**Kick-off: rear module of the transforming fire engine**

A toy brand that sells online needs the rear half of its fire engine, which changes into a robot. The module rolls behind the cab. Taken off, it is the robot's toolbox. Users are three to six years old. Parcels are dropped, and parents return toys that arrive broken or won't clip together.

**Needs**
- 100,000 a year, at a middle price; cost matters, but play value sells it.
- At most 115 mm long, 125 wide and 155 high when shut and ready to carry; 120 high in the pack. Under 220 g.
- Room for a block of plastic tools, 60 x 50 x 40 mm.
- A child carries the whole toy, 0.8 kg, by the module.
- Opening, and releasing the cab, each take one hand and under 10 N. Opening must not make the module roll away.
- EN 71-1: 90 N for ten seconds on anything a child can grip, open or shut, and five drops from 0.85 m. No loose small parts or exposed points.
- 5,000 openings and couplings.

**The cab, already fixed** (heights from the floor)
- Rear outline: 88 mm wide at the foot, 85 at the top, top at 90.5.
- Its chassis, 81 wide and up to 44 high with its top edges rounded to 6, enters the module by 22. Its side grooves, 2.2 wide and centred at 25.3, leave 78 between them for the module's rails.
- Two catch slots, 48 apart, centred at 55.4. Both catch on their near-side edge, 2.5 ahead of the joint.
- A switch slot takes a key 1.8 x 8.2, 2.6 long, 7 toward the far side, from 53 to 61. It lies in a central recess 41 wide and 0.5 deep, from 49 to 63.
- Accessories need a hexagon socket on the roof, 5.8 across flats.
- All electronics stay in the cab.

**Maker**
A plastics toy moulder with hand assembly. No tool may have more than four side slides, and the line uses no glue.

**Design reasoning**

Axes: x runs to the rear, y across with the near side negative, and z up from the floor. Sizes are in mm.

## What loads it

Carrying 0.8 kg takes 8 N. The 90 N pull is eleven times that, so it sizes the structure. It can act on the handle, on an open lid, on a wheel, on the trim, or between cab and module.

## Design decisions

**1. Two lids that part at the roof's middle.** The hinges lie at y ±48, z 59.7. A single lid would have its free top edge about 99 from the hinge, so 90 N there gives 8.9 N·m. With two lids the far one's roof edge is 62 away: 90 x 0.062 = 5.6 N·m. The stops inside a toy wall are hard pressed even by that. The raised handle on the open near lid, 94 from its hinge, brings the pull back to 90 x 0.094 = 8.5 N·m, so strength hardly decides. But two open lids balance each other, while one would hang all its weight on one side, so one lid loses.

**2. The handle folds, and sits on the near lid.** The pack allows 120 of height, which rules out a fixed handle with finger room. A bail hinged on the body's rim would be 80 long to reach z 140. Folded down the side, it would end 20 below the floor. On the roof the pivot is at z 102.6, and the handle lies flat on the far lid's lower plinth. The highest point is then the socket's boss, at 107.6. The raised handle leaves an opening 36 wide and 21 high, or 19 over the socket's boss.

**3. The lids are bolted together, so both carry the handle.** Each hinge takes 45 N upward. The far lid pulls along the line from its hinge to the bolt, 59.8 across and 37.7 up, so 45 x 59.8 / 37.7 = 71 N tries to part the lids. A snap that opens at 10 N can't hold that. An acetal bolt under the near plinth therefore puts two pawls, 2.2 deep, into eyes in the far lid's tongues. Each pawl sees about 42 N, or 14 MPa at its root. Their undersides slope at 45 degrees, so the lids click shut.

**4. The opening latch is squeezed.** A push from one side would roll the module. The blue latch turns back 25 degrees at the front of the roof, against fingers hooked behind the raised handle's front leg, 37 from the thumb. Its near rib moves the bolt about 3.8, where 2.2 frees the pawls. A sprung plunger then lifts the near lid by up to 3.2, so the pawls are past their eyes when the thumb lets go. The near lid's lugs and island overlap the far lid, so the near lid opens first and shuts last.

**5. One slider carries both coupling hooks.** Hooks moulded rigidly on the face and 5.3 long would have to flex 1.5: strain = 3 x 1.5 x 2.6 / (2 x 5.3²) = 21%, far past what plastic stands. Longer flexing hooks would work, but need two releases. Here both hooks stand on one acetal bar that slides 3 against a spring, and one side button moves it. The tips are bevelled at 45 degrees, from 0.5 inside the shank out to the barb, so the cab's slots push them aside; blunt tips would butt against the slots' edges. With 90 N between cab and module, each hook takes 45 N: about 18 MPa at its root, if they share evenly.

**6. The collar's legs hook over the body.** The cab's chassis leaves only slim legs beside the tunnel. A leg 2.3 thick and 7.2 deep, pushed sideways with 90 N about 21 below its root, would see about 300 MPa even if solid. So each rail's nose, which belongs to the collar face, reaches round the body's tunnel wall, and the wall takes the push.

**7. Open lids stop on posts in the body.** A bare hinge edge would have to take the 5.6 N·m on a lever of about 3. Pairs of ribs on each lid instead straddle two posts, and swing up under their heads 18 from the hinge. That still makes about 150 N per post, and about 235 with the pull on the near lid's handle.

**8. A spring finger holds the handle.** It is 15 long, tapers from 2.8 to 1.2, and clicks into two grooves in the handle's front foot. Friction alone would fade with wear.

**9. Wheels of 36 on steel axles.** The axles are 38 apart, which leaves 2 between the wheels. A 2.5 axle ends blind in a pressed hub plug, with 1.3 of plastic over the steel. The axle bottoms in both plugs, so its length of 101.6 sets the end float at 0.8.

## Making

- **Shell, lids, bolt cover, handle, latch, wheels, plugs, button and trim:** ABS, injection moulded in its own colour, so nothing is painted. Main walls are 1.6 to hold the mass down, and most upright walls lean 0.6 degrees or more.
- **Body:** moulded upright with four slides, the maker's limit. The collar's front and the floor are separate, so the slider, latch and axles can go in.
- **Lids:** three slides each, one for the side wall with its peg holes and two for the ends.
- **Slider, bolt and plunger:** acetal, because they rub on ABS thousands of times.
- **Axles and hinge pins:** nickel-plated C45 wire, knurled. One size, 2.5 x 57, serves both lids and the handle.
- **Springs:** stainless wire, four per module in three types.
- **Bought:** twelve 2.6 x 8 thread-forming screws.
- **Cables:** none.

## Assembly

1. Push the button through the side wall from inside.
2. Clip the spring into the slider, and slide both in from the front until the arm enters the button.
3. Drop in the latch's spring, lay the latch in its forks, fit the collar face, and drive four screws from behind.
4. Lay in the axles and screw on the floor.
5. Press the plugs into the wheels, then the wheels onto the axles.
6. Stake a hose and a ladder to each lid.
7. Load the upturned near lid with bolt, springs and plunger. Screw on the cover, then fit the handle and its pin.
8. Click the lids together, set them on the body and drive the two hinge pins.

Nothing needs service. The floor unscrews, but pins and plugs are pressed for good.

## Check against the brief

- **Size when shut:** met, 102 x 112 x 140 over hooks, wheels and raised handle.
- **Height in the pack:** met, 107.6.
- **Mass:** estimated at 160 to 185 g; to be weighed.
- **Tool room:** met only with the block on edge, 40 across and 50 up, and barely: 60.4 of length stays clear between the drawn bolt and the lids' rear wall. Laid flat, the block is too wide, since the lids' ribs swing in to 22 from the middle as they open.
- **Cab interface:** met in size. The tunnel is at least 82 wide, 44.9 high and 22.5 deep for the chassis of 81 x 44 x 22. The rails are at most 2 thick and leave 78.8 between them, the hooks are 48.2 apart (0.2 more than the slots, which barbs of 1.5 allow) and centred at 55.4, the key is 1.8 x 8.2 x 2.6, and the panel round it is 40 x 12.3 x 0.4. Coupling is to be tested. At a friction of 0.25, the hooks' bevels turn (1 - 0.25) / (1 + 0.25) - 0.25 = 0.35 of the push into sliding, so a spring of up to 6 N takes up to 6 / 0.35 = 17 N to couple.
- **Roof socket:** met, 5.8 across flats and 3.7 deep.
- **Carrying 0.8 kg:** to be tested; the 90 N case covers it.
- **90 N, lids shut:** to be tested. Estimated stress in the lids is 25 to 38 MPa.
- **90 N, lids open:** not met by estimate, still to be tested, and the weakest point. With the body held, ribs' heels and knuckles may start to yield locally from about 55 N. A pull on the far lid's tongues, 77 from the hinge, or on the open near lid's raised handle has a longer lever still. Until they hold 90 N at the longest of these levers, ribs must be widened, which moves the trim's pegs beside them, and knuckles thickened, since they fill the hinge line; by how much has to be worked out, and it costs mass.
- **90 N on the handle, wrong way:** not met by estimate. The step that stops it is 3.1 above the pivot. A push at the handle's top puts 90 x 37.4 / 3.1 = 1,090 N on it, so expect a dent. The stop must reach higher up the handle, and the pack leaves 14 for it. One that is 12 higher would see only 90 x 37.4 / 15.1 = 223 N, but would bend the 1.6 roof at its foot with 223 x 0.012 = 2.7 N·m. Its height and the ribs under it have to be worked out.
- **90 N on trim:** to be tested for the hose, not met by estimate for the ladder. Hooked between two pegs, a hose 2.6 high might yield from about 60 N, and the lid's ribs leave no room for closer pegs. The hose is therefore 3.4 high. That raises its section modulus from 2.9 to 5.4 mm³, and the limit to 60 x 5.4 / 2.9 = 112 N. The ladder's two stiles, 1.8 x 1.6, have only 1.54 mm³ together. Their pegs are up to 12.5 apart, those of the hose's top run 16.5, so the stiles of a ladder hooked by a rung might yield from 60 x 1.54 / 2.9 x 16.5 / 12.5 = 42 N. The rung itself, 1.4 x 1.6 and 6.2 long between the stiles, has 0.6 mm³ and might yield from 60 x 0.6 / 2.9 x 16.5 / 6.2 = 33 N. Stiles and rungs must be thickened; by how much has to be worked out.
- **90 N on wheels, latch, button or the collar's legs, or between cab and module, drops, small parts, points and 5,000 cycles:** to be tested.
- **Release forces:** estimated at 3 N for the latch and 3 to 6 N for the button; to be tested.
- **One-handed opening and release, without rolling:** to be tested. With the handle folded, the hand must span about 86 to the plinth's rear, which is long for a small child; raising the handle first gives the fingers a hold 37 from the thumb.
- **No more than four slides, no glue:** met.
- **Price, at 100,000 a year:** not costed; tools, material and hand assembly have to be priced before release.

One more trade-off: the short wheelbase means that the module tips at an estimated 14 degrees.

Still to be drawn into the model below, which can't be released without all three:
- strength of the open lids
- handle's stop
- thicker ladders

design.py (build123d, millimetres) builds the pieces and their assembly, and ends with product, the parts list, where each made piece names the folder of its shop programs. Its other words: bodies: what moves as one, the first standing still; joins: how the copies of a body hold; joints: a tree, each at 0 in the pose drawn; after: joints that move first; holds_by: the pair that keeps a setting, or hand, or load; stops: copies that meet at the end of a range; followers: pushed along until they touch; rolls: how it runs on the floor; springs: their two ends; order: each copy with the way it comes from, and how far; show: about six seconds of the product at work; along: threaded on before the wire is fixed; limbs: a latch, tab or flap that bends as part of its piece; yearly: how many are made in a year; spec: the ratings, loads, sizes and flows of such a product; aside: pushed off its place meanwhile. Part 1 of 2:

FILE: design.py
"""Rear module of a transforming toy fire engine: a wheeled toolbox with two lids, a folding handle and a coupling."""
from functools import cache
from math import cos, radians, sin, tan

from build123d import *


# x runs from the coupling face to the rear; the near side is -y. Pairs are (from, to).
WALL = 1.6
THIN = 1.4  # ribs
DRAFT = 0.6  # degrees; upright walls lean by it
PLAY = 0.2  # between moulded pieces
BLEND = 0.4  # on small edges that show
OVER = 1  # how far a cut runs past the face that it opens
SIDES = (-1, 1)

# Wheels and axles
WHEEL_R, WHEEL_W, WHEEL_Y = 18, 12, 44
AXLE_X = (-22.5, 15.5)
SHOULDER_R, TREAD_EDGE_R = 5, 1.2
TREAD_WALL = 1.4
GROOVE_R, GROOVE_DEPTH = (10.4, 11.4), 0.8
DISH_R, SECTOR_DEPTH, DISH_DEPTH, SECTORS = 9.2, 1.1, 2.6, 3
HUB_BORE_R, HUB_DEPTH = 4.5, 4.2
HUB_R, HUB_PROUD = 4.2, 0.6
PLUG_HEAD_D, PLUG_HEAD_H, DIMPLE_D, DIMPLE_DEPTH = 6.6, 1.5, 2.2, 1.2
PLUG_AF, PLUG_HOLE_DEPTH = 5, 6.8
AXLE_D, KNURL_LENGTH = 2.5, 6.5
AXLE_LENGTH = 2 * (WHEEL_Y + PLUG_HOLE_DEPTH)  # it bottoms in both plugs, which sets the end float
PRESS, KNURL_PRESS = 0.08, 0.03  # a knurl's crests add 0.2 to the wire's diameter
LEAD_IN = 0.3

# Body
SKIRT_Z, RIM_Z = 17.5, 59.7
BOX_X, BOX_Y, BOX_R = (-38, 37), 46.4, 2.6
WELL_Y = 43  # back of the wheel wells
BAY_Y = WELL_Y - WALL
FLOOR_Z, FLOOR_T = 28, 1.2  # the tool bay's floor; the cover under it is as thick
FENDER_X, FENDER_Y, FENDER_Z = (-46.6, 41.2), 52, 46
FENDER_FRONT_R, FENDER_REAR_R, FENDER_EDGE_R, FENDER_TIP_R, ARCH_R = 24.5, 12, 4, 1, 19.8
GRAB_X, GRAB_Z, GRAB_W, GRAB_H, GRAB_R = (-13.7, 17.5), 51, 2.2, 1.2, 2.8
TUNNEL_X, TUNNEL_Y, TUNNEL_Z, TUNNEL_R = -33, 41.2, 45.5, 6
LEDGE_Z = 46.9
RAIL_Y, RAIL_Z, RAIL_NOSE_R = 39.6, (24.5, 26.1), 2.2

# Collar
FACE_X, SEAM_X, SEAM_BEVEL = -55.5, -48.3, 0.4
BULKHEAD_X = BOX_X[0] - PLAY
COLLAR_Y, COLLAR_Z, COLLAR_R, COLLAR_LEAN = 44.2, 90.5, 8.5, 1.4
FOOT_R, EDGE_R = 3, 0.8
ARCH_RIM, FOOT_RETURN = 0.3, 2.2  # the rim round the tunnel's mouth, and its height along the feet
COLLAR_WALL, SKIN, LAP, LAP_PLAY = 2, 0.9, 1.6, 0.1  # the face laps over a lip of the body, and over the tunnel's walls
RAIL_JOINT_X = -51.2  # each rail's nose belongs to the face, whose leg it hooks over the tunnel's wall
NOTCH_Y, NOTCH_Z = 20, 72.2
PANEL_Z, PANEL_H = (49.7, 62), 0.4
KEY_Y, KEY_Z, KEY_H = (6, 7.8), (53, 61.2), 2.6

# Screws, 2.6 x 8 thread-forming, and their bosses
SCREW_D, SCREW_LENGTH, SCREW_HEAD_D, SCREW_HEAD_H = 2.6, 8, 4.9, 2.1
PILOT_D, CLEAR_D, BOSS_D, SINK_D, SPIGOT_DEPTH = 2.2, 2.9, 5.4, 5.6, 0.8
FACE_SCREWS = [(side * y, z) for side in SIDES for y, z in ((25.8, 64.5), (27, 83))]  # the driver passes beside and over the lids' posts
FACE_SCREW_X = -43.5
FLOOR_SCREWS = [(x, side * 33) for side in SIDES for x in (-16, 23)]
FLOOR_SCREW_Z = 19.7

# Lid hinges
HINGE_Y, KNUCKLE_R, KNUCKLE_PLAY = 48, 3.3, 0.3
HINGE_X, LID_KNUCKLE_X = (BOX_X[0], 30), (-20.2, 14.4)
SHOULDER_Y, SHOULDER_SWEEP = 43.4, 6.1  # the front knuckle's flat top runs in to the collar, and the lid is cut to swing past it
PIN_D, PIN_LENGTH, PIN_KNURL, PIN_SPARE = 2.5, 57, 5, 0.3  # one pin for both lids and the handle
HINGE_PIN_X, HANDLE_PIN_X = 29.8, 29.6  # their rear ends, sunk in knuckle and lug
BUTTRESSES_X, BUTTRESS_Y, BUTTRESS_T = (-21.2, 16.4, 28), 41.6, 2  # inside, behind the body's knuckles

# Lid stays: pairs of ribs on the lid straddle posts in the body, and swing up under their heads; sizes from the hinge
LID_OPEN = 90
STAYS_X, STAY_T, STAY_PITCH, STAY_DRAFT = (-8.1, 10.5), 2.25, 5.2, 0.5
STAY_REACH, STAY_DROP, STAY_HEEL, STAY_HEEL_R, STAY_TOE = 16, 20, 3.7, 2.5, 10
POST_T, HEAD_W, HEAD_H, HEAD_REACH, GUSSET_DROP = 1.7, 8, 3.4, (16.8, STAY_DROP), 10

# Lids
LID_Z, LID_EDGE_R, LID_SIDE_LEAN, LID_REAR_LEAN, SEAM_GAP = 97, 5, 1.8, 2.3, 0.15
LID_CUTOUT_Z = 88.9  # over the latch
PLINTH_X, PLINTH_Y, PLINTH_R, PLINTH_LEAN = (-31.5, 31.5), 36.8, 6, 13
NEAR_PLINTH_Z, FAR_PLINTH_Z, NEAR_PLINTH_R, FAR_PLINTH_R = 105.7, 99.1, 2.5, 1
ROOF_Z, SHELF_Z = NEAR_PLINTH_Z - WALL, FAR_PLINTH_Z - WALL  # the plinths' undersides
STEP_Y = -3.55  # where the tall half of the plinth begins
ISLAND_R, ISLAND_FLAT, ISLAND_T, RING_W, RING_H = 11.8, 8.6, 1.4, 1.4, 1.6
SOCKET_AF, SOCKET_BOSS_D, SOCKET_BOSS_H = 5.8, 8.6, 1.9
SOCKET_DEPTH = 3.7  # it opens onto the handle's pin
LUG_X, LUG_AF = (24, 31.2), 6.6
LUG_NOTCH_R, LUG_WEB_X, BARREL_GROOVE = 4.3, 29, 0.7  # the groove that sets lugs and barrel off from the plinth

# Handle
HANDLE_T, HANDLE_X, HANDLE_Z, HANDLE_R, HANDLE_EDGE_R = 7, 30, 140, 7, 2.5
GRIP_X, GRIP_Z, GRIP_R, HANDLE_STEP_Z = 18, 126.8, 6, 106.5
PIVOT_Z = FAR_PLINTH_Z + HANDLE_T / 2
HANDLE_FOLD = 90
FOOT_X, BARREL_X, BARREL_R = (GRIP_X, 23.5), GRIP_X - PLAY, NEAR_PLINTH_Z - PIVOT_Z
HANDLE_WALL, BEARING_W = 2, 5
HANDLE_RIBS_X, HANDLE_RIBS_Z, HANDLE_RIB_T = (-14, 0, 14), (115, 122, 129), 1.2

# Latch: it swings back about the centre of its ribs' crest
LATCH_Y = 19.3
NOSE, NOSE_R, CHIN = (-50, 85.3), 5, 200  # centre (x, z), radius, and the angle at which the belly begins
LATCH_PIVOT, CREST_R, BELLY = (-47.3, 73), 17.3, (-51.7, 77.9)
LATCH_TURN, TRUNNION_D, LATCH_HUB_R, HUB_ANGLE = 25, 3.6, 2.3, 135
TAIL_X, TAIL_Y, TAIL_Z = -45.3, 7, 62
STUD_Y, STUD_Z = 22, 85  # a stud on each cheek takes a pull on the nose straight to the collar face
HORN_X, HORN_Z, HORN_R = -32.4, 87, 1.5  # the near rib's square corner, which pushes the bolt
FORK_X, FORK_Y, FORK_Z, FORK_SEAT = -50.3, (20.3, 22.3), (68.5, 77.5), 0.2
LATCH_STOP_Z = LATCH_PIVOT[1] - (BULKHEAD_X - LATCH_PIVOT[0]) * tan(radians(LATCH_TURN))

# Lid catch: a bolt under the near lid's plinth shoots two pawls into the eyes of the far lid's tongues
TONGUES_X, TONGUE_T, TONGUE_Y, TONGUE_Z, TONGUE_KNEE_Y = (-14.5, 14.5), 3, -17.2, (87.6, 100.2), (-9.2, -6.1)
PAWL_Y, PAWL_Z, PAWL_BITE, PAWL_LAND, PAWL_PLAY = (-13.6, -10), 97.4, 2.2, 0.6, 0.3
CATCH_PLAY = 0.6  # between the two lids' pieces
BOLT_T, BOLT_Z, BOLT_TRAVEL = 3, (94, 100), 4
BOLT_Y = (TONGUE_Y - CATCH_PLAY - BOLT_T, TONGUE_Y - CATCH_PLAY)
BOLT_ARMS_X = [x + TONGUE_T / 2 + CATCH_PLAY for x in TONGUES_X]
FINGER_X, FINGER_Y, FINGER_Z, FINGER_LEAD, FINGER_HEEL_X = (-32.3, -29.7), -13.5, (74.5, 94.8), 1.4, -26
COVER_X, COVER_Y, COVER_Z = (-21.6, 30), (-27.6, -3.8), (92, BOLT_Z[0] - PLAY / 2)
COVER_CORNER_Y = -9.4  # behind the way of each of the bolt's arms, the cover's inner edge slants back to here
COVER_SCREWS = [(-18.2, -23.8), *((x + BOLT_T + BOLT_TRAVEL + BOSS_D / 2, sum(PAWL_Y) / 2) for x in BOLT_ARMS_X)]
BOLT_EAR_X = (COVER_SCREWS[1][0] + THIN / 2, COVER_SCREWS[1][0] + THIN / 2 + 2)

# Detent: a spring finger on the bolt's cover reaches through the plinth's step, and clicks into the handle's front foot
DETENT_X, DETENT_T, DETENT_ROOT_T, DETENT_R, DETENT_NIB_H = (-23, -18.4), 1.2, 2.8, 0.5, 1.1
DETENT_HEEL_Z = (83.6, 87.4)  # the heel ties the finger's root to the cover's arm
DETENT_SLOT = (2, 2.4)  # between finger and arm, at its floor and its mouth
DETENT_SEAT, DETENT_PRELOAD = 2.6, 0.3  # from the pivot to the seated nib, and how far the finger is bent there
DETENT_FLANKS = (50, 25)  # degrees, in the grooves for the raised and the folded handle
DETENT_RAMP = 60  # degrees of the foot over which the nib climbs out as the handle is raised
DETENT_Y = DETENT_PRELOAD - DETENT_SEAT - DETENT_NIB_H  # its face under the nib, as moulded
DETENT_ARM_Y = DETENT_Y - DETENT_ROOT_T - DETENT_SLOT[1]  # the arm's end
DETENT_PROP_T, DETENT_PROP_W = THIN, 2.4  # a rib of the lid, on which that end bears
DETENT_SCREW = (-26.3, -10.3)  # through an ear of the arm, which it holds on that rib

# Kick plunger: it stands on a ledge between the tongues, and throws the unbolted lid ajar
KICK_AT, KICK_Z, KICK_D, KICK_STROKE, KICK_SPARE = (6.6, -11.4), TONGUE_Z[0] + 1.7, 3.6, 3.2, 0.4
KICK_FLANGE_D, KICK_FLANGE_T, KICK_BORE_D = 5.5, 1, 6
KICK_SPRING_Z = COVER_Z[1] + KICK_STROKE + KICK_FLANGE_T

# Hook slider and button
HOOK_Y, HOOK_W, HOOK_Z, HOOK_X = (-25.4, 22.8), 2.6, (52.6, 58.2), -60.8
BARB_X, BARB_H, BARB_LAND = -58.1, 1.5, 0.7
TIP_BEVEL = 2  # across tip and barb, at 45 degrees; the cab's slots push the hooks aside by it
WINDOW_Y, SLIDE = 17.5, 3
BUTTON_X, BUTTON_Z, BUTTON_Y, BUTTON_R = (-31, -24.2), (47.2, 54), (-54.5, -33), 1.4
BAR_X, BAR_END_Y = (FACE_X + WALL + PLAY, -50.9), 31
WEB_X, WEB_T, WEB_KNEE_Y = (-46.9, -39.9), 1.8, -14  # behind the bar: its back at the far end, and at the arm
ARM_Y, ARM_Z, ARM_X = (-39, -35.8), (47.6, 52.1), -33
EAR_W, EAR_T, EAR_H = 1.6, 2.4, 5.6  # the button's flange
GUIDE_Y, GUIDE_Z = 24, 59.5

# Springs
SPRING_D, SPRING_LENGTH, SPIGOT_D, SPIGOT_LENGTH, POCKET_D = 4.6, 11, 3.2, 3, 5
SLIDER_WIRE, BOLT_WIRE, KICK_LENGTH = 0.5, 0.4, ROOF_Z - KICK_SPRING_Z
SLIDER_SPRING_X, SLIDER_SPRING_Y, SLIDER_SPRING_Z, NIBS = -44.8, -32, sum(HOOK_Z) / 2, (1.5, 4)
BOLT_SPRING_Y, BOLT_SPRING_Z = BOLT_Y[0] - POCKET_D / 2, sum(BOLT_Z) / 2
LATCH_SPRING_X, LATCH_SPRING_Z = -41.8, LATCH_PIVOT[1] - SPRING_LENGTH

# Side trim; heights are from the hinge
HOSE_R, HOSE_RISE = 2.1, 1.3
HOSE_RUNS = (7.2, 12, 28.6)  # the three straight lengths
HOSE_X, HOSE_BEND_R = (-25.1, 26.4), 7.5
NOZZLE_X, NOZZLE_R = (16.4, 20), 2.4
FLANGE_X, FLANGE_R, FLANGE_H, NUB_W, NUB_H = -24.8, 3.3, 1.7, 1.2, 1.3
NUB_REACH = (-3.7, 4.7)  # the lower lug is kept short, to clear the body's knuckle
LADDER_AT, LADDER_LENGTH, LADDER_W, LADDER_H = (1.3, 21), 38, 9.8, 1.6
STILE_W, RUNG_W, RUNG_PITCH, RUNGS = 1.8, 1.4, 6.25, 6
HOSE_PEGS_X, HOSE_WEB_H = (-15.2, 1.3, 17.8), 1.2
HOSE_PEGS = [  # under the flange, both bends, the top run, and the two runs that lie together
    (FLANGE_X, HOSE_RUNS[0]), (HOSE_X[0], (HOSE_RUNS[1] + HOSE_RUNS[2]) / 2), (HOSE_X[1], (HOSE_RUNS[0] + HOSE_RUNS[2]) / 2),
    *((x, HOSE_RUNS[2]) for x in HOSE_PEGS_X), *((x, sum(HOSE_RUNS[:2]) / 2) for x in HOSE_PEGS_X[1:]),
]
LADDER_PEGS = [((n - (RUNGS - 1) / 2) * RUNG_PITCH, side * (LADDER_W - STILE_W) / 2) for n in (0, 2, 3, 5) for side in SIDES]
HOSE_PEG_D, LADDER_PEG_D, PEG_PLAY, STAKE_SPREAD, STAKE_H = 2.4, 1.6, 0.15, 1.5, 0.8

X, Y, Z = Vector(1, 0, 0), Vector(0, 1, 0), Vector(0, 0, 1)


def slope(degrees):
    return tan(radians(degrees))


def at_x(x):
    """Sketch plane with coordinates (y, z)."""
    return Plane.YZ.offset(x)


def at_y(y):
    """Sketch plane with coordinates (x, z)."""
    return Plane.XZ.offset(-y)


def at_z(z):
    return Plane.XY.offset(z)


def grown(span, by):
    return min(span) - by, max(span) + by


def both(half, middle=0):
    return middle - half, middle + half


def on(side, span):
    return tuple(sorted(side * v for v in span))


def outline(plane, *corners):
    """A polygon; a corner is (u, v), or (u, v, radius) if it is rounded."""
    with BuildSketch(plane) as sketch:
        with BuildLine():
            Polyline(*(corner[:2] for corner in corners), close=True)
        make_face()
        for u, v, *radius in corners:
            if radius and radius[0]:
                fillet(sketch.vertices().sort_by_distance((u, v, 0))[0], radius[0])
    return sketch.sketch.face()


def oblong(plane, u, v, r=0):
    return outline(plane, (u[0], v[0], r), (u[1], v[0], r), (u[1], v[1], r), (u[0], v[1], r))


def drafted(face, way, length, angle=DRAFT):
    """The face extruded along way, narrowing by the angle."""
    solid = Solid.extrude(face, way * length)
    walls = [f for f in solid.faces() if abs(f.normal_at().dot(way)) < 0.5]
    return solid.draft(walls, Plane(face.center(), z_dir=way), angle) if angle else solid


def block(x, y, z, way=Z, angle=DRAFT, r=0):
    """A pad, rib or pocket that fills the three spans at its root and narrows along way."""
    plane, span, u, v = (at_x, x, y, z) if way.X else (at_y, y, x, z) if way.Y else (at_z, z, x, y)
    return drafted(oblong(plane(min(span) if sum(way) > 0 else max(span)), u, v, r), way, max(span) - min(span), angle)


def post(root, way, d, length, angle=DRAFT):
    """A boss, pin or hole of diameter d at its root."""
    plane = Plane(root, z_dir=way)
    return Solid.make_cone(d / 2, d / 2 - length * slope(angle), length, plane) if angle else Solid.make_cylinder(d / 2, length, plane)


def stub(root, way, d, length, angle=0):
    """A trunnion, spigot or boss with a lead-in."""
    with BuildPart() as part:
        add(post(root, way, d, length, angle))
        chamfer(part.faces().sort_by(Axis(root, way))[-1].edges(), LEAD_IN)
    return part.part


def octagon(plane, u, v, across):
    with BuildSketch(plane) as sketch:
        with Locations((u, v)):
            RegularPolygon(across / 2, 8, major_radius=False, rotation=22.5)
    return sketch.sketch.face()


def hexagon(z, across):
    with BuildSketch(at_z(z)) as sketch:
        RegularPolygon(across / 2, 6, major_radius=False)
    return sketch.sketch.face()


def polar(centre, r, degrees):
    return centre[0] + r * cos(radians(degrees)), centre[1] + r * sin(radians(degrees))


def collar_outline(x, inset=0, low=SKIRT_Z, high=None, r=0):
    high, r = (high, r) if high else (COLLAR_Z - inset, COLLAR_R - inset)
    foot, top = (COLLAR_Y - inset - (z - SKIRT_Z) * slope(COLLAR_LEAN) for z in (low, high))
    return outline(at_x(x), (-foot, low), (foot, low), (top, high, r), (-top, high, r))


def tunnel_outline(x, rim=0):
    return collar_outline(x, COLLAR_WALL + rim, SKIRT_Z - OVER, TUNNEL_Z - rim / 2, TUNNEL_R)


def fender_outline(y, inset=0):
    (front, rear), low, top = grown(FENDER_X, -inset), SKIRT_Z - OVER, FENDER_Z - inset
    lean = (top - low) * slope(DRAFT)
    return outline(at_y(y), (front, low), (rear, low), (rear - lean, top, FENDER_REAR_R - inset), (front + lean, top, FENDER_FRONT_R - inset))


def arch(side, reach=FENDER_Y + OVER):
    """The cut-out over both wheels of one side."""
    root = FENDER_Y - WALL - FENDER_EDGE_R
    with BuildSketch(at_y(side * root)) as sketch:
        with Locations((sum(AXLE_X) / 2, WHEEL_R)):
            SlotCenterToCenter(AXLE_X[1] - AXLE_X[0], 2 * ARCH_R)
    return drafted(sketch.sketch.face(), Y * side, reach - root, 0)


@cache
def fender():
    """The far fender as a solid."""
    root = TUNNEL_Y - 2 * PLAY
    with BuildPart() as part:
        add(drafted(fender_outline(root), Y, FENDER_Y - root))
        fillet(part.faces().sort_by(Axis.Y)[-1].edges().sort_by(Axis.Z)[1:], FENDER_EDGE_R)
        split(bisect_by=Plane((0, root, SKIRT_Z), z_dir=(0, 1, -slope(DRAFT))))
        split(bisect_by=at_z(SKIRT_Z))
        fillet(part.faces().sort_by(Axis.Z)[0].edges().sort_by(Axis.Y)[1:], FENDER_TIP_R)
        add(arch(1), mode=Mode.SUBTRACT)
        fillet(part.edges(Select.NEW).filter_by(lambda e: e.bounding_box().min.Y > FENDER_Y - FENDER_EDGE_R and e.bounding_box().max.Z > SKIRT_Z + PLAY / 4), BLEND)
    return part.part


@cache
def wheel_well():
    """The room under the far fender, open below."""
    low, span = SKIRT_Z - OVER, (WELL_Y, FENDER_Y - WALL)
    with BuildPart() as part:
        extrude(fender_outline(WELL_Y - OVER, WALL), FENDER_Y - WELL_Y + OVER, Y)
        add(block(grown(FENDER_X, OVER), span, (low, FENDER_Z)), mode=Mode.INTERSECT)
        fillet(part.faces().sort_by(Axis.Y)[-1].edges().sort_by(Axis.Z)[1:], FENDER_EDGE_R - WALL)
        add(block(grown(BOX_X, -WALL), (WELL_Y, BOX_Y - WALL + 3 * PLAY), (low, LEDGE_Z - WALL - PLAY)))
    return part.part


def latch_notch():
    """Through the collar; the latch's floor stops on its rear edge."""
    return block((FACE_X, BULKHEAD_X + OVER), both(NOTCH_Y), (LATCH_STOP_Z, COLLAR_Z + OVER), X, 0)


def arm_window():
    """For the slider's arm, with room to spare at the end of its stroke."""
    return block((BOX_X[0] - OVER, BOX_X[0] + WALL + PLAY), (ARM_Y[0] - 2 * PLAY, ARM_Y[1] + SLIDE + 3 * PLAY), (ARM_Z[0] - PLAY, HOOK_Z[1] + PLAY), X, 0)


def button_hole():
    return block(grown(BUTTON_X, PLAY), (-BOX_Y - OVER, -BOX_Y + WALL + PLAY), grown(BUTTON_Z, PLAY), Y, 0, BUTTON_R + PLAY)


def knuckle(side, flat):
    """The body's front knuckle, which has a flat top, or its round rear one; each runs to the middle."""
    end, low, top = HINGE_X[0 if flat else 1], RIM_Z - KNUCKLE_R, RIM_Z + KNUCKLE_R
    root, axis, tip = side * (SHOULDER_Y if flat else HINGE_Y - KNUCKLE_R), side * HINGE_Y, side * (HINGE_Y + KNUCKLE_R)
    last = (axis, top) if flat else (root, RIM_Z)
    with BuildPart() as part:
        with BuildSketch(at_x(end)):
            with BuildLine():
                Polyline(last, *[(root, top)] * flat, (root, low), (axis, low))
                ThreePointArc((axis, low), (tip, RIM_Z), last)
            make_face()
        extrude(amount=abs(end), dir=X if flat else -X)
        fillet(part.faces().sort_by(Axis.X)[0 if flat else -1].edges().filter_by(lambda e: abs(e.center().Y) > abs(root) + PLAY), EDGE_R)
    return part.part


def knuckle_gap(side):
    """Room for the lid's knuckle."""
    return block(grown(LID_KNUCKLE_X, KNUCKLE_PLAY), on(side, (SHOULDER_Y - OVER, FENDER_Y)), (RIM_Z - KNUCKLE_R - KNUCKLE_PLAY - PLAY, RIM_Z + KNUCKLE_R + OVER), -Z)


def pin_bore(x, y, z, beyond=2 * OVER):
    """For a pin whose rear end lies at x; it has a lead-in, and is blind at the front."""
    r, floor, mouth = (PIN_D - KNURL_PRESS) / 2, x - PIN_LENGTH - PIN_SPARE, x - 2 * PLAY
    section = outline(at_y(y), (floor, z), (floor, z + r), (mouth, z + r), (x, z + r + 2 * PLAY), (x + beyond, z + r + 2 * PLAY), (x + beyond, z))
    return Solid.revolve(section, 360, Axis((x, y, z), X))


def from_hinge(side, x, *corners):
    """An outline across the box; a corner is (inward, upward) from the hinge, with a radius if it is rounded."""
    return outline(at_x(x), *((side * (HINGE_Y - u), RIM_Z + h, *r) for u, h, *r in corners))


def head_shadow(x, side):
    """Under a post's head and through the floor, where the mould comes up from below."""
    return block(both(HEAD_W / 2 + PLAY / 2, x), on(side, [HINGE_Y - u for u in grown(HEAD_REACH, PLAY / 4)]), (FLOOR_Z - OVER, RIM_Z + STAY_REACH), -Z, -DRAFT)


def stay_post(x, side):
    """A web from floor and wall, with a head that stops the open lid."""
    (near, far), top, foot = HEAD_REACH, STAY_REACH + HEAD_H, FLOOR_Z + FLOOR_T / 2 - RIM_Z
    wall, sill, across = HINGE_Y - BAY_Y - OVER / 2, -KNUCKLE_R - KNUCKLE_PLAY - OVER, on(side, (0, FENDER_Y))
    ledge, outer = LEDGE_Z - RIM_Z - OVER / 2, HINGE_Y - BOX_Y + WALL / 2
    web = [(near - PLAY / 4, foot), (wall, foot), (wall, ledge), (outer, ledge), (outer, sill), (STAY_HEEL + PLAY, sill),
           (STAY_HEEL + 2 * PLAY, 0), (near - HEAD_H, top), (near - PLAY / 4, top)]
    with BuildPart() as part:
        extrude(from_hinge(side, x, *web), HEAD_W, both=True)
        add(block(both(POST_T / 2, x), across, (SKIRT_Z, RIM_Z + top), -Z, -STAY_DRAFT), mode=Mode.INTERSECT)
        add(head_shadow(x, side), mode=Mode.SUBTRACT)
        with BuildPart():
            extrude(from_hinge(side, x, (near - OVER, -GUSSET_DROP - HEAD_H), (far - PLAY, STAY_REACH + OVER), (near - OVER, STAY_REACH + OVER)), HEAD_W, both=True)
            add(block(both(POST_T / 2, x), across, (SKIRT_Z, RIM_Z + top), -Z, STAY_DRAFT), mode=Mode.INTERSECT)
        add(block(both(HEAD_W / 2, x), on(side, (HINGE_Y - far, HINGE_Y - near)), (RIM_Z + STAY_REACH, RIM_Z + top), r=BLEND))
        add(block(both(POST_T / 2, x), on(side, (HINGE_Y - far + OVER, HINGE_Y - near + OVER)), (RIM_Z + STAY_REACH, RIM_Z + top), angle=0))
    return part.part


def toe(play=0):
    """Where the face's rim turns under its legs."""
    return block((FACE_X - OVER, FACE_X + FOOT_R + play), both(FENDER_Y), (SKIRT_Z - 2 * OVER, SKIRT_Z + FOOT_RETURN + play), angle=0)


def lap(inset, length, high=None, lead_in=0):
    """The collar's outline from the seam forward: a lip of the body, or the room for it in the face."""
    with BuildPart() as part:
        add(drafted(collar_outline(SEAM_X, inset, SKIRT_Z - OVER, high), -X, length))
        if lead_in:
            chamfer(part.faces().sort_by(Axis.X)[0].edges(), lead_in)
        split(bisect_by=at_z(SKIRT_Z))
    return part.part


def slider_guide(y):
    """A rib that backs the slider's bar; its fork, with a lead-in, takes the web."""
    (low, high), front, back = both(WEB_T / 2 + PLAY, SLIDER_SPRING_Z), BAR_X[1] + PLAY, WEB_X[1] + 2 * PLAY
    with BuildPart() as rib:
        add(block((front, BOX_X[0] + PLAY), both(THIN / 2 + PLAY / 2, y), (LEDGE_Z - 2 * PLAY, GUIDE_Z), -X))
        add(block((front, SEAM_X), both(THIN, y), (LEDGE_Z - OVER, LEDGE_Z - 3 * PLAY), angle=0), mode=Mode.SUBTRACT)
        add(block((front - OVER, back), both(THIN, y), grown((low, high), PLAY / 2), X), mode=Mode.SUBTRACT)
        chamfer(rib.faces().group_by(Axis.X)[0].edges(), BLEND)
    return rib.part


@cache
def make_body():
    flare, back_x, front_x = (RIM_Z - SKIRT_Z) * slope(DRAFT), BULKHEAD_X - WALL - PLAY, FACE_X + WALL + LAP_PLAY
    with BuildPart() as body:
        # Collar, with the lip and the tunnel's walls that reach into the face
        extrude(collar_outline(SEAM_X), BULKHEAD_X - SEAM_X + OVER, X)
        chamfer(body.faces().sort_by(Axis.X)[0].edges().sort_by(Axis.Z)[1:], SEAM_BEVEL)
        split(bisect_by=Plane((BULKHEAD_X, 0, RIM_Z), z_dir=(-1, 0, -slope(DRAFT))))
        fillet(body.faces().sort_by(Axis.X)[-1].edges().sort_by(Axis.Z)[1:], BLEND)
        add([lap(SKIN + LAP_PLAY, LAP, lead_in=LEAD_IN), lap(SKIN + LAP_PLAY, SEAM_X - front_x, LEDGE_Z, LEAD_IN)])

        # Tub
        with BuildPart() as tub:
            add(block(grown(BOX_X, flare), both(BOX_Y + flare), (SKIRT_Z, RIM_Z), r=BOX_R + flare))
            fillet(tub.faces().sort_by(Axis.Z)[-1].edges(), BLEND)
        extrude(collar_outline(BOX_X[0] - OVER, high=RIM_Z), 2 * OVER, X)
        add(drafted(tunnel_outline(front_x), X, TUNNEL_X - front_x), mode=Mode.SUBTRACT)

        # Fenders, each with a mock grab rail above it
        add([fender(), fender().mirror(Plane.XZ)])
        for side in SIDES:
            with BuildPart() as grab:
                rail = oblong(at_y(side * (BOX_Y - OVER)), GRAB_X, (FENDER_Z - 2 * GRAB_R, GRAB_Z), GRAB_R)
                extrude(rail, GRAB_H + OVER, Y * side)
                opening = oblong(at_y(side * (BOX_Y - OVER)), grown(GRAB_X, -GRAB_W), (SKIRT_Z, GRAB_Z - GRAB_W), GRAB_R - GRAB_W + PLAY)
                extrude(opening, GRAB_H + OVER, Y * side, mode=Mode.SUBTRACT)
                fillet(grab.faces().sort_by(Axis((0, 0, 0), Y * side))[-1].edges().filter_by_position(Axis.Z, FENDER_Z - GRAB_R, GRAB_Z), EDGE_R)
        add([wheel_well(), wheel_well().mirror(Plane.XZ)], mode=Mode.SUBTRACT)

        # Tunnel for the cab's chassis, with its rails and the returns along its feet
        add(block((SEAM_X, TUNNEL_X), both(TUNNEL_Y), (SKIRT_Z - TUNNEL_R - OVER, TUNNEL_Z - 2 * PLAY), X, r=TUNNEL_R), mode=Mode.SUBTRACT)
        for side in SIDES:
            add(block((RAIL_JOINT_X, TUNNEL_X + OVER), on(side, (RAIL_Y - PLAY, WELL_Y - PLAY)), grown(RAIL_Z, PLAY), -X))
            root, mouth = WELL_Y - PLAY, COLLAR_Y - COLLAR_WALL - ARCH_RIM
            plan = [(front_x, root), (front_x, mouth), (RAIL_JOINT_X + OVER, TUNNEL_Y + PLAY / 4), (FENDER_X[0] + OVER, TUNNEL_Y), (FENDER_X[0] + OVER, root)]
            with BuildPart():
                extrude(outline(at_z(SKIRT_Z), *((x, side * y) for x, y in plan)), FOOT_RETURN + OVER, Z)
                split(bisect_by=Plane((front_x, 0, SKIRT_Z + FOOT_RETURN), z_dir=(slope(DRAFT), 0, -1)))
        add(toe(LAP_PLAY), mode=Mode.SUBTRACT)

        # Hinge knuckles
        for side in SIDES:
            add([knuckle(side, flat) for flat in (True, False)])
            add([knuckle_gap(side), pin_bore(HINGE_PIN_X, side * HINGE_Y, RIM_Z)], mode=Mode.SUBTRACT)

        # Tool bay, and the room under its floor
        bay_x = (TUNNEL_X + WALL, BOX_X[1] - WALL)
        add(block(grown(BOX_X, -WALL), both(BOX_Y - WALL), (LEDGE_Z, RIM_Z + KNUCKLE_R), -Z, r=OVER), mode=Mode.SUBTRACT)
        add(block(bay_x, both(BAY_Y + PLAY), (FLOOR_Z + FLOOR_T, RIM_Z), -Z, r=WALL), mode=Mode.SUBTRACT)
        add([block(bay_x, both(BAY_Y), (SKIRT_Z, FLOOR_Z), r=WALL), button_hole()], mode=Mode.SUBTRACT)

        # Buttresses behind the knuckles, and the posts that stop the lids
        for side in SIDES:
            add([block(both(BUTTRESS_T / 2, x), on(side, (BUTTRESS_Y, BOX_Y - OVER)), (LEDGE_Z - PLAY, RIM_Z - PLAY)) for x in BUTTRESSES_X])
            add([head_shadow(x, side) for x in STAYS_X], mode=Mode.SUBTRACT)
            add([stay_post(x, side) for x in STAYS_X])

        # Axle notches and floor bosses
        seat = AXLE_D / 2 + PLAY / 2
        for x in AXLE_X:
            add(block(both(seat, x), both(WELL_Y + OVER), (SKIRT_Z - OVER, WHEEL_R), angle=0), mode=Mode.SUBTRACT)
            add(post((x, -WELL_Y - OVER, WHEEL_R), Y, 2 * seat, 2 * (WELL_Y + OVER), 0), mode=Mode.SUBTRACT)
        boss_z = FLOOR_SCREW_Z + FLOOR_T
        add([stub((x, y, FLOOR_Z), -Z, BOSS_D, FLOOR_Z - boss_z, DRAFT) for x, y in FLOOR_SCREWS])
        add([post((x, y, boss_z), Z, PILOT_D, SCREW_LENGTH - FLOOR_T + 3 * PLAY) for x, y in FLOOR_SCREWS], mode=Mode.SUBTRACT)

        # Room in the collar, open to the front
        with BuildPart(mode=Mode.SUBTRACT):
            add(drafted(collar_outline(front_x, COLLAR_WALL - PLAY / 4, LEDGE_Z - PLAY), X, BOX_X[0] - front_x))
            add(block((back_x, BOX_X[0] + OVER), both(COLLAR_Y), (RIM_Z - THIN + PLAY, COLLAR_Z), -X), mode=Mode.SUBTRACT)

        # Pocket for the latch's spring; its front stops the latch's tail
        add(block((TAIL_X, back_x + OVER), both(POCKET_D / 2 + THIN), (LATCH_SPRING_Z - THIN, LATCH_STOP_Z + OVER), -X))
        add(post((LATCH_SPRING_X, 0, LATCH_STOP_Z), -Z, POCKET_D + PLAY / 2, LATCH_STOP_Z - LATCH_SPRING_Z), mode=Mode.SUBTRACT)
        add([latch_notch(), arm_window()], mode=Mode.SUBTRACT)
        fillet(body.edges().filter_by(Axis.X).group_by(Axis.Z)[-1].filter_by_position(Axis.Y, *both(NOTCH_Y + PLAY)), BLEND)

        # Forks for the latch; its spring lifts the trunnions into a shallow seat, where they stay until the face is on
        (x, z), r = LATCH_PIVOT, (TRUNNION_D + PLAY) / 2
        for side in SIDES:
            with BuildPart() as fork:
                add(block((FORK_X, back_x + OVER), on(side, FORK_Y), FORK_Z, -X))
                with BuildSketch(at_y(side * NOTCH_Y)):
                    with Locations((x, z)):
                        Circle(r)
                    with Locations((x - r, z - FORK_SEAT)):
                        SlotCenterToCenter(2 * r, 2 * r)
                extrude(amount=FORK_Y[1] - NOTCH_Y + OVER, dir=Y * side, mode=Mode.SUBTRACT)
                chamfer(fork.faces().group_by(Axis.X)[0].edges(), LEAD_IN)

        # The slider's guides, of which the near one seats its spring, and the stop for its far end
        add([slider_guide(y) for y in (SLIDER_SPRING_Y + SPRING_LENGTH + THIN / 2, GUIDE_Y)])
        stop_y = BAR_END_Y + SLIDE - PLAY * 3 / 4
        add(block((BAR_X[0], BOX_X[0] + PLAY), (stop_y, stop_y + WALL + PLAY), (LEDGE_Z - 2 * PLAY, GUIDE_Z), -X))

        # Sunk bosses for the collar face's screws
        boss_x = FACE_SCREW_X - WALL
        add([post((back_x + PLAY, y, z), -X, SINK_D + 2 * THIN, back_x + PLAY - boss_x + SPIGOT_DEPTH) for y, z in FACE_SCREWS])
        add([post((BULKHEAD_X + PLAY, y, z), -X, SINK_D, BULKHEAD_X + PLAY - FACE_SCREW_X) for y, z in FACE_SCREWS], mode=Mode.SUBTRACT)
        add([post((boss_x, y, z), -X, BOSS_D + PLAY, OVER, 0) for y, z in FACE_SCREWS], mode=Mode.SUBTRACT)
        add([post((boss_x, y, z), X, CLEAR_D, WALL, 0) for y, z in FACE_SCREWS], mode=Mode.SUBTRACT)
    return body.part


def collar_notch():
    return block((FACE_X - OVER, SEAM_X + OVER), both(NOTCH_Y), (NOTCH_Z - PLAY / 2, COLLAR_Z + OVER), X)


def blended(opening):
    """A cut through the collar's face that also rounds the edge which it leaves."""
    with BuildPart() as cut:
        add([opening, block((FACE_X - 2 * OVER, FACE_X), both(FENDER_Y), (0, LID_Z), angle=0)])
        fillet(cut.faces().filter_by(Axis.X).sort_by(Axis.X)[1].inner_wires()[0].edges(), BLEND)
    return cut.part


@cache
def make_collar_face():
    depth, inside_x, (pivot_x, pivot_z) = SEAM_X - FACE_X, FACE_X + WALL, LATCH_PIVOT
    with BuildPart() as face:
        add(drafted(collar_outline(SEAM_X), -X, depth))
        chamfer(face.faces().sort_by(Axis.X)[-1].edges().sort_by(Axis.Z)[1:], SEAM_BEVEL)
        fillet(face.faces().sort_by(Axis.X)[0].edges().sort_by(Axis.Z)[0], FOOT_R)
        fillet(face.faces().sort_by(Axis.X)[0].edges().sort_by(Axis.Z)[1:], EDGE_R)

        # Hollow back, with rebates for the body's lip and the tunnel's walls
        with BuildPart(mode=Mode.SUBTRACT):
            add([lap(COLLAR_WALL, depth - WALL), lap(SKIN, LAP + PLAY), lap(SKIN, depth - WALL, LEDGE_Z + LAP_PLAY)])
            add(toe(), mode=Mode.SUBTRACT)

        # Arch; the notch with its sill, the fingers that close the latch's forks, and those that back its studs
        add(blended(drafted(tunnel_outline(FACE_X + FOOT_R, ARCH_RIM), -X, FOOT_R + OVER, 0)), mode=Mode.SUBTRACT)
        add(block((inside_x, pivot_x - LATCH_HUB_R - 2 * PLAY), both(NOTCH_Y), (NOTCH_Z - WALL, NOTCH_Z + OVER), X))
        for side in SIDES:
            add(block((inside_x, pivot_x - (TRUNNION_D + PLAY) / 2), on(side, (NOTCH_Y - PLAY, FORK_Y[1])), both(TRUNNION_D / 2 - PLAY, pivot_z - FORK_SEAT), X))
            add(block((inside_x, pivot_x - TRUNNION_D / 2 - 2 * PLAY), on(side, (NOTCH_Y - PLAY, STUD_Y)), both(TRUNNION_D / 2 - PLAY, STUD_Z), X))
        add(blended(collar_notch()), mode=Mode.SUBTRACT)

        # The rails' noses; behind the rim they stand clear of the leg, and take the tunnel's wall between
        for side in SIDES:
            root, nose, tail = COLLAR_Y - OVER, FACE_X + PLAY, RAIL_JOINT_X - LAP_PLAY
            wall = COLLAR_Y - COLLAR_WALL - (RAIL_Z[1] - SKIRT_Z) * slope(COLLAR_LEAN) - LAP_PLAY
            plan = [(nose, root), (nose, RAIL_Y, RAIL_NOSE_R), (tail, RAIL_Y + PLAY / 4), (tail, wall - LEAD_IN), (tail - LEAD_IN, wall), (inside_x, wall), (inside_x, root)]
            extrude(outline(at_z(RAIL_Z[0]), *((x, side * y, *r) for x, y, *r in plan)), RAIL_Z[1] - RAIL_Z[0], Z)

        # Panel, key and the hooks' windows; a bevel inside the near one pushes the barb aside as the face goes on
        add(block((FACE_X - PANEL_H, FACE_X), both(NOTCH_Y), PANEL_Z, -X, r=EDGE_R))
        add(block((FACE_X - KEY_H, FACE_X), KEY_Y, KEY_Z, -X))
        for y in ((HOOK_Y[0], -WINDOW_Y), (WINDOW_Y, HOOK_Y[1] + HOOK_W + SLIDE + PLAY)):
            add(block((FACE_X - OVER, inside_x), y, grown(HOOK_Z, PLAY), -X, 0), mode=Mode.SUBTRACT)
        chamfer(face.edges().filter_by(Axis.Z).sort_by_distance((inside_x, HOOK_Y[0], SLIDER_SPRING_Z))[0], EDGE_R)

        # Screw bosses
        length = FACE_SCREW_X - WALL - inside_x
        add([stub((inside_x, y, z), X, BOSS_D, length, DRAFT) for y, z in FACE_SCREWS])
        add([post((inside_x + length, y, z), -X, PILOT_D, length) for y, z in FACE_SCREWS], mode=Mode.SUBTRACT)
    return face.part


@cache
def make_floor():
    """Closes the underside and holds the axles in its troughs."""
    seat = AXLE_D / 2 + PLAY / 2
    with BuildPart() as floor:
        add(block(grown((TUNNEL_X + WALL, BOX_X[1] - WALL), -PLAY), both(BAY_Y - PLAY), (SKIRT_Z, SKIRT_Z + FLOOR_T), r=WALL))
        for x in AXLE_X:
            with BuildPart():
                add(post((x, -WELL_Y + PLAY, WHEEL_R), Y, 2 * (seat + FLOOR_T), 2 * (WELL_Y - PLAY), 0))
                split(bisect_by=at_z(SKIRT_Z), keep=Keep.BOTTOM)
            add(post((x, -WELL_Y, WHEEL_R), Y, 2 * seat, 2 * WELL_Y, 0), mode=Mode.SUBTRACT)
            add(block(both(seat, x), both(WELL_Y), (WHEEL_R, FLOOR_Z), angle=0), mode=Mode.SUBTRACT)
        top = FLOOR_SCREW_Z + FLOOR_T
        for x, y in FLOOR_SCREWS:
            add(post((x, y, SKIRT_Z), Z, SINK_D + 2 * THIN, top + SPIGOT_DEPTH - SKIRT_Z))
            add(post((x, y, SKIRT_Z), Z, SINK_D, FLOOR_SCREW_Z - SKIRT_Z), mode=Mode.SUBTRACT)
            add(post((x, y, top), Z, BOSS_D + PLAY, OVER, 0), mode=Mode.SUBTRACT)
            add(post((x, y, SKIRT_Z), Z, CLEAR_D, top - SKIRT_Z, 0), mode=Mode.SUBTRACT)
    return floor.part


@cache
def lid_form(inset, edge_r, corner_r):
    """Both lids as one solid, or the room in them."""
    height = LID_Z - inset - RIM_Z
    (front, rear), y = grown(BOX_X, -inset), BOX_Y - inset
    with BuildPart() as form:
        top = RIM_Z + height
        profile = outline(at_y(-BOX_Y), (front, RIM_Z), (rear, RIM_Z), (rear - height * slope(LID_REAR_LEAN), top), (front + height * slope(DRAFT), top))
        extrude(profile, 2 * BOX_Y, Y)
        add(block(grown(BOX_X, 2 * OVER), both(y), (RIM_Z, LID_Z), angle=LID_SIDE_LEAN), mode=Mode.INTERSECT)
        fillet(form.faces().sort_by(Axis.Z)[-1].edges(), edge_r)
        fillet([e for e in form.edges() if e.bounding_box().size.Z > edge_r / 2 and e.bounding_box().min.Z > RIM_Z - PLAY and sharp(form.part, e)], corner_r)
    return form.part


def sharp(solid, edge):
    """Whether two faces meet at an angle along the edge."""
    a, b = (f.normal_at(edge @ 0.5) for f in solid.faces() if any(edge.is_same(e) for e in f.edges()))
    return a.get_angle(b) > 5


def plinth_form(top, inset, edge_r):
    """The roof plinth up to that height, or the room in it."""
    low = LID_Z - inset - PLAY
    inset -= (LID_Z - low) * slope(PLINTH_LEAN)
    with BuildPart() as form:
        add(block(grown(PLINTH_X, -inset), both(PLINTH_Y - inset), (low, top), angle=PLINTH_LEAN, r=PLINTH_R - inset))
        fillet(form.faces().sort_by(Axis.Z)[-1].edges(), edge_r)
    return form.part


def trim_place(side):
    """On a lid's side wall: x along it, y up from the hinge, z outward."""
    return Plane((0, side * BOX_Y, RIM_Z), x_dir=(-side, 0, 0), z_dir=(0, side, slope(LID_SIDE_LEAN))).location


def ladder_place(side):
    return trim_place(side) * Pos(-side * LADDER_AT[0], LADDER_AT[1])


def peg_holes(side):
    holes = [(trim_place(side) * Pos(-side * x, z), HOSE_PEG_D) for x, z in HOSE_PEGS] + [(ladder_place(side) * Pos(x, z), LADDER_PEG_D) for x, z in LADDER_PEGS]
    return [post(place.position + Y * side * OVER, -Y * side, d + PEG_PLAY, WALL + 2 * OVER, 0) for place, d in holes]


def lid_cutout(side):
    """Over the latch."""
    return block((BOX_X[0] - OVER, BOX_X[0] + WALL + OVER), on(side, (-OVER, NOTCH_Y)), (RIM_Z - OVER, LID_CUTOUT_Z), X, 0)


def knuckle_reliefs(side):
    """Room for the body's rear knuckle, and for the front one with its flat top."""
    rear = post((LID_KNUCKLE_X[1], side * HINGE_Y, RIM_Z), X, 2 * (KNUCKLE_R + KNUCKLE_PLAY), HINGE_X[1] + KNUCKLE_PLAY - LID_KNUCKLE_X[1], 0)
    front = block((BOX_X[0] - OVER, LID_KNUCKLE_X[0]), on(side, (HINGE_Y - SHOULDER_SWEEP, HINGE_Y)), (RIM_Z - OVER, RIM_Z + KNUCKLE_R + KNUCKLE_PLAY), -Y * side)
    return [front, rear]


def lid_bore(side):
    return post((BOX_X[0] - OVER, side * HINGE_Y, RIM_Z), X, PIN_D + PLAY, BOX_X[1] - BOX_X[0] + 2 * OVER, 0)


def seam_plane(side):
    return Plane((0, side * SEAM_GAP, FAR_PLINTH_Z), z_dir=(0, side, slope(DRAFT)))


def stay_ribs(side, underside):
    """They run from the plinth's underside down the wall, and on past the knuckle into the body."""
    top, crown, lean = LID_Z - WALL / 2 - RIM_Z, underside + PLAY - RIM_Z, slope(DRAFT)
    tip, root = STAY_REACH - (STAY_DROP - HEAD_REACH[0]) * lean, STAY_REACH + (crown + HEAD_REACH[0]) * lean
    wall, plinth = HINGE_Y - BOX_Y + WALL / 2, HINGE_Y - PLINTH_Y + WALL / 4
    edge = [(tip, -STAY_DROP, LEAD_IN), (STAY_TOE, -STAY_DROP, OVER), (STAY_HEEL, PLAY - KNUCKLE_R, STAY_HEEL_R), (OVER, PLAY - KNUCKLE_R), (OVER, 0), (wall, 0),
            (wall + top * slope(LID_SIDE_LEAN), top, LID_EDGE_R - WALL / 2), (plinth, top), (plinth + (crown - top) * slope(PLINTH_LEAN), crown), (root, crown)]
    with BuildPart() as ribs:
        add([block(both(STAY_T / 2, x + u), on(side, (0, FENDER_Y)), (RIM_Z - STAY_DROP - OVER, NEAR_PLINTH_Z), -Z, STAY_DRAFT) for x in STAYS_X for u in both(STAY_PITCH / 2)])
        extrude(from_hinge(side, 0, *edge), BOX_X[1], both=True, mode=Mode.INTERSECT)
        add(lid_bore(side), mode=Mode.SUBTRACT)
    return ribs.part


def lid_half(side):
    """What both lids share: shell, low plinth, knuckle, cut-out and peg holes."""
    with BuildPart() as lid:
        add(lid_form(0, LID_EDGE_R, BOX_R))
        add(plinth_form(FAR_PLINTH_Z, 0, FAR_PLINTH_R if side > 0 else PLAY))
        add(lid_form(WALL, LID_EDGE_R - WALL, OVER), mode=Mode.SUBTRACT)
        split(bisect_by=seam_plane(side))
        add(knuckle_reliefs(side), mode=Mode.SUBTRACT)
        with BuildPart() as octagonal:
            extrude(octagon(at_x(LID_KNUCKLE_X[0]), side * HINGE_Y, RIM_Z, 2 * KNUCKLE_R), LID_KNUCKLE_X[1] - LID_KNUCKLE_X[0], X)
            chamfer(octagonal.edges().filter_by(Axis.X, reverse=True).filter_by(lambda e: abs(e.center().Y) > HINGE_Y + OVER), LEAD_IN)
        add(block(LID_KNUCKLE_X, on(side, (BOX_Y - OVER, HINGE_Y)), (RIM_Z, RIM_Z + KNUCKLE_R), angle=0))
        add([lid_bore(side), lid_cutout(side), *peg_holes(side)], mode=Mode.SUBTRACT)
    return lid.part


def tongue_eye(x):
    """For a pawl."""
    return block(both(TONGUE_T, x), grown(PAWL_Y, PAWL_PLAY + PLAY), (BOLT_Z[0] - CATCH_PLAY, PAWL_Z + PAWL_PLAY), X, 0, LEAD_IN)


@cache
def make_far_lid():
    (low, top), neck, beam = TONGUE_Z, SHELF_Z - PAWL_PLAY, (SEAM_GAP + PLAY / 4, SEAM_GAP + WALL + PLAY)
    with BuildPart() as lid:
        add(lid_half(1))
        add(plinth_form(SHELF_Z, WALL, PLAY), mode=Mode.SUBTRACT)
        add(stay_ribs(1, SHELF_Z))

        # A beam along the seam and two roof ribs carry the handle's pull to the outer stays
        add(block(grown(TONGUES_X, TONGUE_T / 2 + PLAY), beam, (low, SHELF_Z + PLAY), -Z))
        with BuildPart():
            add([block(both(WALL / 2, x), (0, BOX_Y), (low - GUSSET_DROP, SHELF_Z + PLAY), -Z) for x in grown(STAYS_X, STAY_PITCH / 2)])
            end, edge = HINGE_Y - STAY_REACH + OVER / 2, KICK_Z + OVER
            side_view = outline(at_x(0), (OVER, KICK_Z), (end - GUSSET_DROP, edge, GUSSET_DROP), (end, edge - GUSSET_DROP), (end, SHELF_Z + PLAY), (OVER, SHELF_Z + PLAY))
            extrude(side_view, BOX_X[1], both=True, mode=Mode.INTERSECT)

        # Two tongues with the ledge between them reach under the near lid
        with BuildPart() as tongues:
            extrude(outline(at_x(0), (OVER, low), (OVER, neck), (TONGUE_KNEE_Y[1], neck, OVER), (TONGUE_KNEE_Y[0], top, OVER), (TONGUE_Y - OVER, top), (TONGUE_Y - OVER, low)), BOX_X[1], both=True)
            add(block(grown(TONGUES_X, TONGUE_T / 2 + PLAY / 2), (TONGUE_Y, WALL + TONGUE_T), (low, top), r=OVER), mode=Mode.INTERSECT)
        between = block(grown(TONGUES_X, -TONGUE_T / 2), (TONGUE_Y - OVER, beam[0] + PLAY), (KICK_Z, top), -Z)
        add([between, *map(tongue_eye, TONGUES_X)], mode=Mode.SUBTRACT)
    return lid.part


def island_outline(z, inset=0):
    with BuildSketch(at_z(z)) as sketch:
        Circle(ISLAND_R - inset)
        split(bisect_by=Plane.XZ.offset(inset - ISLAND_FLAT))
        fillet(sketch.vertices().group_by(Axis.Y)[-1], max(2.5 - inset, OVER))
    return sketch.sketch.face()


def lug_notch(side):
    """Round-bottomed, in the end of the plinth."""
    r = LUG_NOTCH_R
    notch = outline(at_x(side * LUG_X[0]), (-r - PLAY / 2, HANDLE_STEP_Z), (-r, PIVOT_Z - r, r - PLAY), (r, PIVOT_Z - r), (r, HANDLE_STEP_Z))
    return drafted(notch, X * side, PLINTH_X[1] + OVER - LUG_X[0], 0)

def lug(side):
    """Eight-sided, but square where it stands over the far plinth."""
    r, flat = LUG_AF / 2, LUG_AF / 2 * slope(22.5)
    corners = [(r - PLAY / 4, -r), (r, flat), (flat, r), (-flat, r), (-r, flat), (-r, -flat), (-flat, -r)]
    with BuildPart() as part:
        extrude(outline(at_x(side * LUG_X[0]), *((y, PIVOT_Z + z) for y, z in corners)), LUG_X[1] - LUG_X[0], X * side)
        fillet(part.faces().sort_by(Axis((0, 0, 0), X * side))[-1].edges(), LEAD_IN)
    return part.part


def detent_window():
    """Through the step and the shelf under it."""
    return block(grown(DETENT_X, 2 * PLAY), (STEP_Y - WALL - OVER, DETENT_Y + DETENT_NIB_H + PLAY), (LID_Z, ROOF_Z))


def socket():
    return drafted(hexagon(NEAR_PLINTH_Z + SOCKET_BOSS_H, SOCKET_AF), -Z, SOCKET_DEPTH)


def barrel_room():
    """Between the pin's two bearings, open below."""
    return block(both(BARREL_X - BEARING_W), (STEP_Y - PLAY, BARREL_R - THIN - PLAY), (LID_Z, ROOF_Z))


def bolt_frame():
    """Under the near plinth: the walls and ribs that guide the bolt, the kick plunger's tube and the cover's bosses."""
    low, top, seat_x = COVER_Z[1], ROOF_Z + PLAY, BOLT_EAR_X[1] + SPRING_LENGTH
    beam, side_y = (STEP_Y - WALL - PLAY / 2, STEP_Y - PLAY), BOLT_SPRING_Y - POCKET_D / 2
    pocket_x, wall_x, (rear_x, rear_y) = (BOLT_EAR_X[1] + BOLT_TRAVEL + CATCH_PLAY, seat_x + THIN), PLINTH_X[1] - WALL / 2, COVER_SCREWS[2]
    with BuildPart() as frame:
        # The step's wall runs down to the cover; the bolt's arms bear on it
        add(block((BOLT_ARMS_X[0], wall_x), beam, (low, top), -Z))
        add(block(both(TONGUE_T / 2 + CATCH_PLAY + PLAY, TONGUES_X[1]), grown(beam, OVER), (low, SHELF_Z)), mode=Mode.SUBTRACT)
        # Ribs across the bar, through two of the bosses; the third is joined to the plinth's end
        for (x, _), end in zip(COVER_SCREWS, (PAWL_Y[0], beam[0] + OVER)):
            add(block(both(THIN / 2 + PLAY / 4, x), (side_y, end), (low, top), -Z))
        add(block((rear_x, wall_x), both(BOSS_D / 2 - PLAY, rear_y), (low, top), -Z))
        # A rib backs the arm that carries the detent
        add(block(both(DETENT_PROP_T / 2, sum(DETENT_X) / 2), (DETENT_ARM_Y - DETENT_PROP_W, DETENT_ARM_Y), (low, top), -Z))
        # The boss for that arm's screw is joined to the plinth's other end
        add(stub((*DETENT_SCREW, top), -Z, BOSS_D, top - low, DRAFT))
        add(block((-wall_x, DETENT_SCREW[0]), both(BOSS_D / 2 - PLAY, DETENT_SCREW[1]), (low, top), -Z))
        for side in SIDES:
            split(bisect_by=Plane((side * wall_x, 0, LID_Z), z_dir=(-side, 0, -slope(PLINTH_LEAN))))
        # Pocket of the bolt's spring, and ribs over the arms
        add(block((seat_x - PLAY / 4, pocket_x[1]), (side_y - OVER, BOLT_Y[0]), (low, top), -Z))
        add(block(pocket_x, (side_y - THIN, side_y), (low, top), -Z))
        add(block(pocket_x, both(THIN / 2, BOLT_SPRING_Y), (BOLT_SPRING_Z + POCKET_D / 2, top), -Z))
        add([block((x, x + BOLT_T + BOLT_TRAVEL + OVER), both(THIN / 2, sum(PAWL_Y) / 2), (BOLT_Z[1] + PLAY, top), -Z) for x in BOLT_ARMS_X])
        add([stub((x, y, top), -Z, BOSS_D, top - low + SPIGOT_DEPTH - PLAY, DRAFT) for x, y in COVER_SCREWS])
        add(post((*KICK_AT, top), -Z, KICK_BORE_D + 2 * THIN, top - low))
        add(block(PLINTH_X, grown(BOLT_Y, PLAY), (low, BOLT_Z[1] + PLAY)), mode=Mode.SUBTRACT)
        add(post((*KICK_AT, low), Z, KICK_BORE_D, ROOF_Z - low), mode=Mode.SUBTRACT)
    return frame.part


@cache
def make_near_lid():
    under, groove = FAR_PLINTH_Z + PLAY, NEAR_PLINTH_Z - BARREL_GROOVE
    with BuildPart() as lid:
        add(lid_half(-1))

        # Tall half of the plinth; its step stops the raised handle
        with BuildPart():
            add(plinth_form(NEAR_PLINTH_Z, 0, NEAR_PLINTH_R))
            split(bisect_by=seam_plane(-1))
            add(block(both(LUG_X[0] + OVER), (STEP_Y, LUG_AF), (LID_Z - OVER, NEAR_PLINTH_Z), -Z), mode=Mode.SUBTRACT)

        # The handle's lugs, each on a web in its notch; like barrel and island they overlap the far lid
        add([lug_notch(side) for side in SIDES], mode=Mode.SUBTRACT)
        for side in SIDES:
            add(block(on(side, (LUG_X[0], LUG_WEB_X)), (-LUG_NOTCH_R - OVER, -SEAM_GAP), (SHELF_Z + PLAY, PIVOT_Z + OVER), angle=0))
            add(lug(side))

        # Barrel between the handle's feet
        with BuildPart():
            with BuildSketch(at_x(0)):
                with Locations((0, PIVOT_Z)):
                    Circle(BARREL_R)
                Polygon((STEP_Y - OVER, groove), (STEP_Y - OVER, under - OVER), (-SEAM_GAP, under - OVER), (-SEAM_GAP, under),
                        (BARREL_R - PLAY / 4, under), (BARREL_R, PIVOT_Z), (0, groove), align=None)
            extrude(amount=BARREL_X, both=True)

        # Island with its ring and round boss for the hexagon socket
        with BuildPart() as island:
            add(drafted(island_outline(PIVOT_Z), Z, NEAR_PLINTH_Z + RING_H - PIVOT_Z))
            add(drafted(island_outline(NEAR_PLINTH_Z + RING_H, RING_W), -Z, RING_H), mode=Mode.SUBTRACT)
            fillet(island.faces().sort_by(Axis.Z)[-1].edges(), BLEND)
            add(block(PLINTH_X, (BARREL_R + PLAY / 4, PLINTH_Y), (PIVOT_Z, NEAR_PLINTH_Z - ISLAND_T)), mode=Mode.SUBTRACT)
            add(post((0, 0, NEAR_PLINTH_Z - PLAY), -Z, SOCKET_BOSS_D, NEAR_PLINTH_Z - PLAY - PIVOT_Z))
            add(post((0, 0, NEAR_PLINTH_Z), Z, SOCKET_BOSS_D, SOCKET_BOSS_H))
            fillet(island.faces().sort_by(Axis.Z)[-1].edges(), BLEND)
        add(socket(), mode=Mode.SUBTRACT)

        # Rooms under plinth and barrel, the stays, the bolt's frame, and the bore for the handle's pin
        add(plinth_form(SHELF_Z, WALL, PLAY), mode=Mode.SUBTRACT)
        with BuildPart(mode=Mode.SUBTRACT):
            add(plinth_form(ROOF_Z, WALL, PLAY * 4))
            split(bisect_by=Plane((0, STEP_Y - WALL, FAR_PLINTH_Z), z_dir=(0, -1, -slope(DRAFT))))
        add([stay_ribs(-1, ROOF_Z), bolt_frame()])
        add([post((x, y, COVER_Z[1] - OVER), Z, PILOT_D, SCREW_LENGTH + OVER) for x, y in (*COVER_SCREWS, DETENT_SCREW)], mode=Mode.SUBTRACT)
        add([barrel_room(), detent_window(), pin_bore(HANDLE_PIN_X, 0, PIVOT_Z)], mode=Mode.SUBTRACT)
    return lid.part


def handle_outline(y):
    """About the pivot, which is the handle's origin."""
    top, grip, step, foot = HANDLE_Z - PIVOT_Z, GRIP_Z - PIVOT_Z, HANDLE_STEP_Z - PIVOT_Z, -HANDLE_T / 2
    half = [(GRIP_X, grip, GRIP_R), (GRIP_X, foot), (FOOT_X[1], foot), (FOOT_X[1], step), (HANDLE_X, step, EDGE_R), (HANDLE_X, top, HANDLE_R)]
    return outline(at_y(y), *half, *((-x, *rest) for x, *rest in reversed(half)))
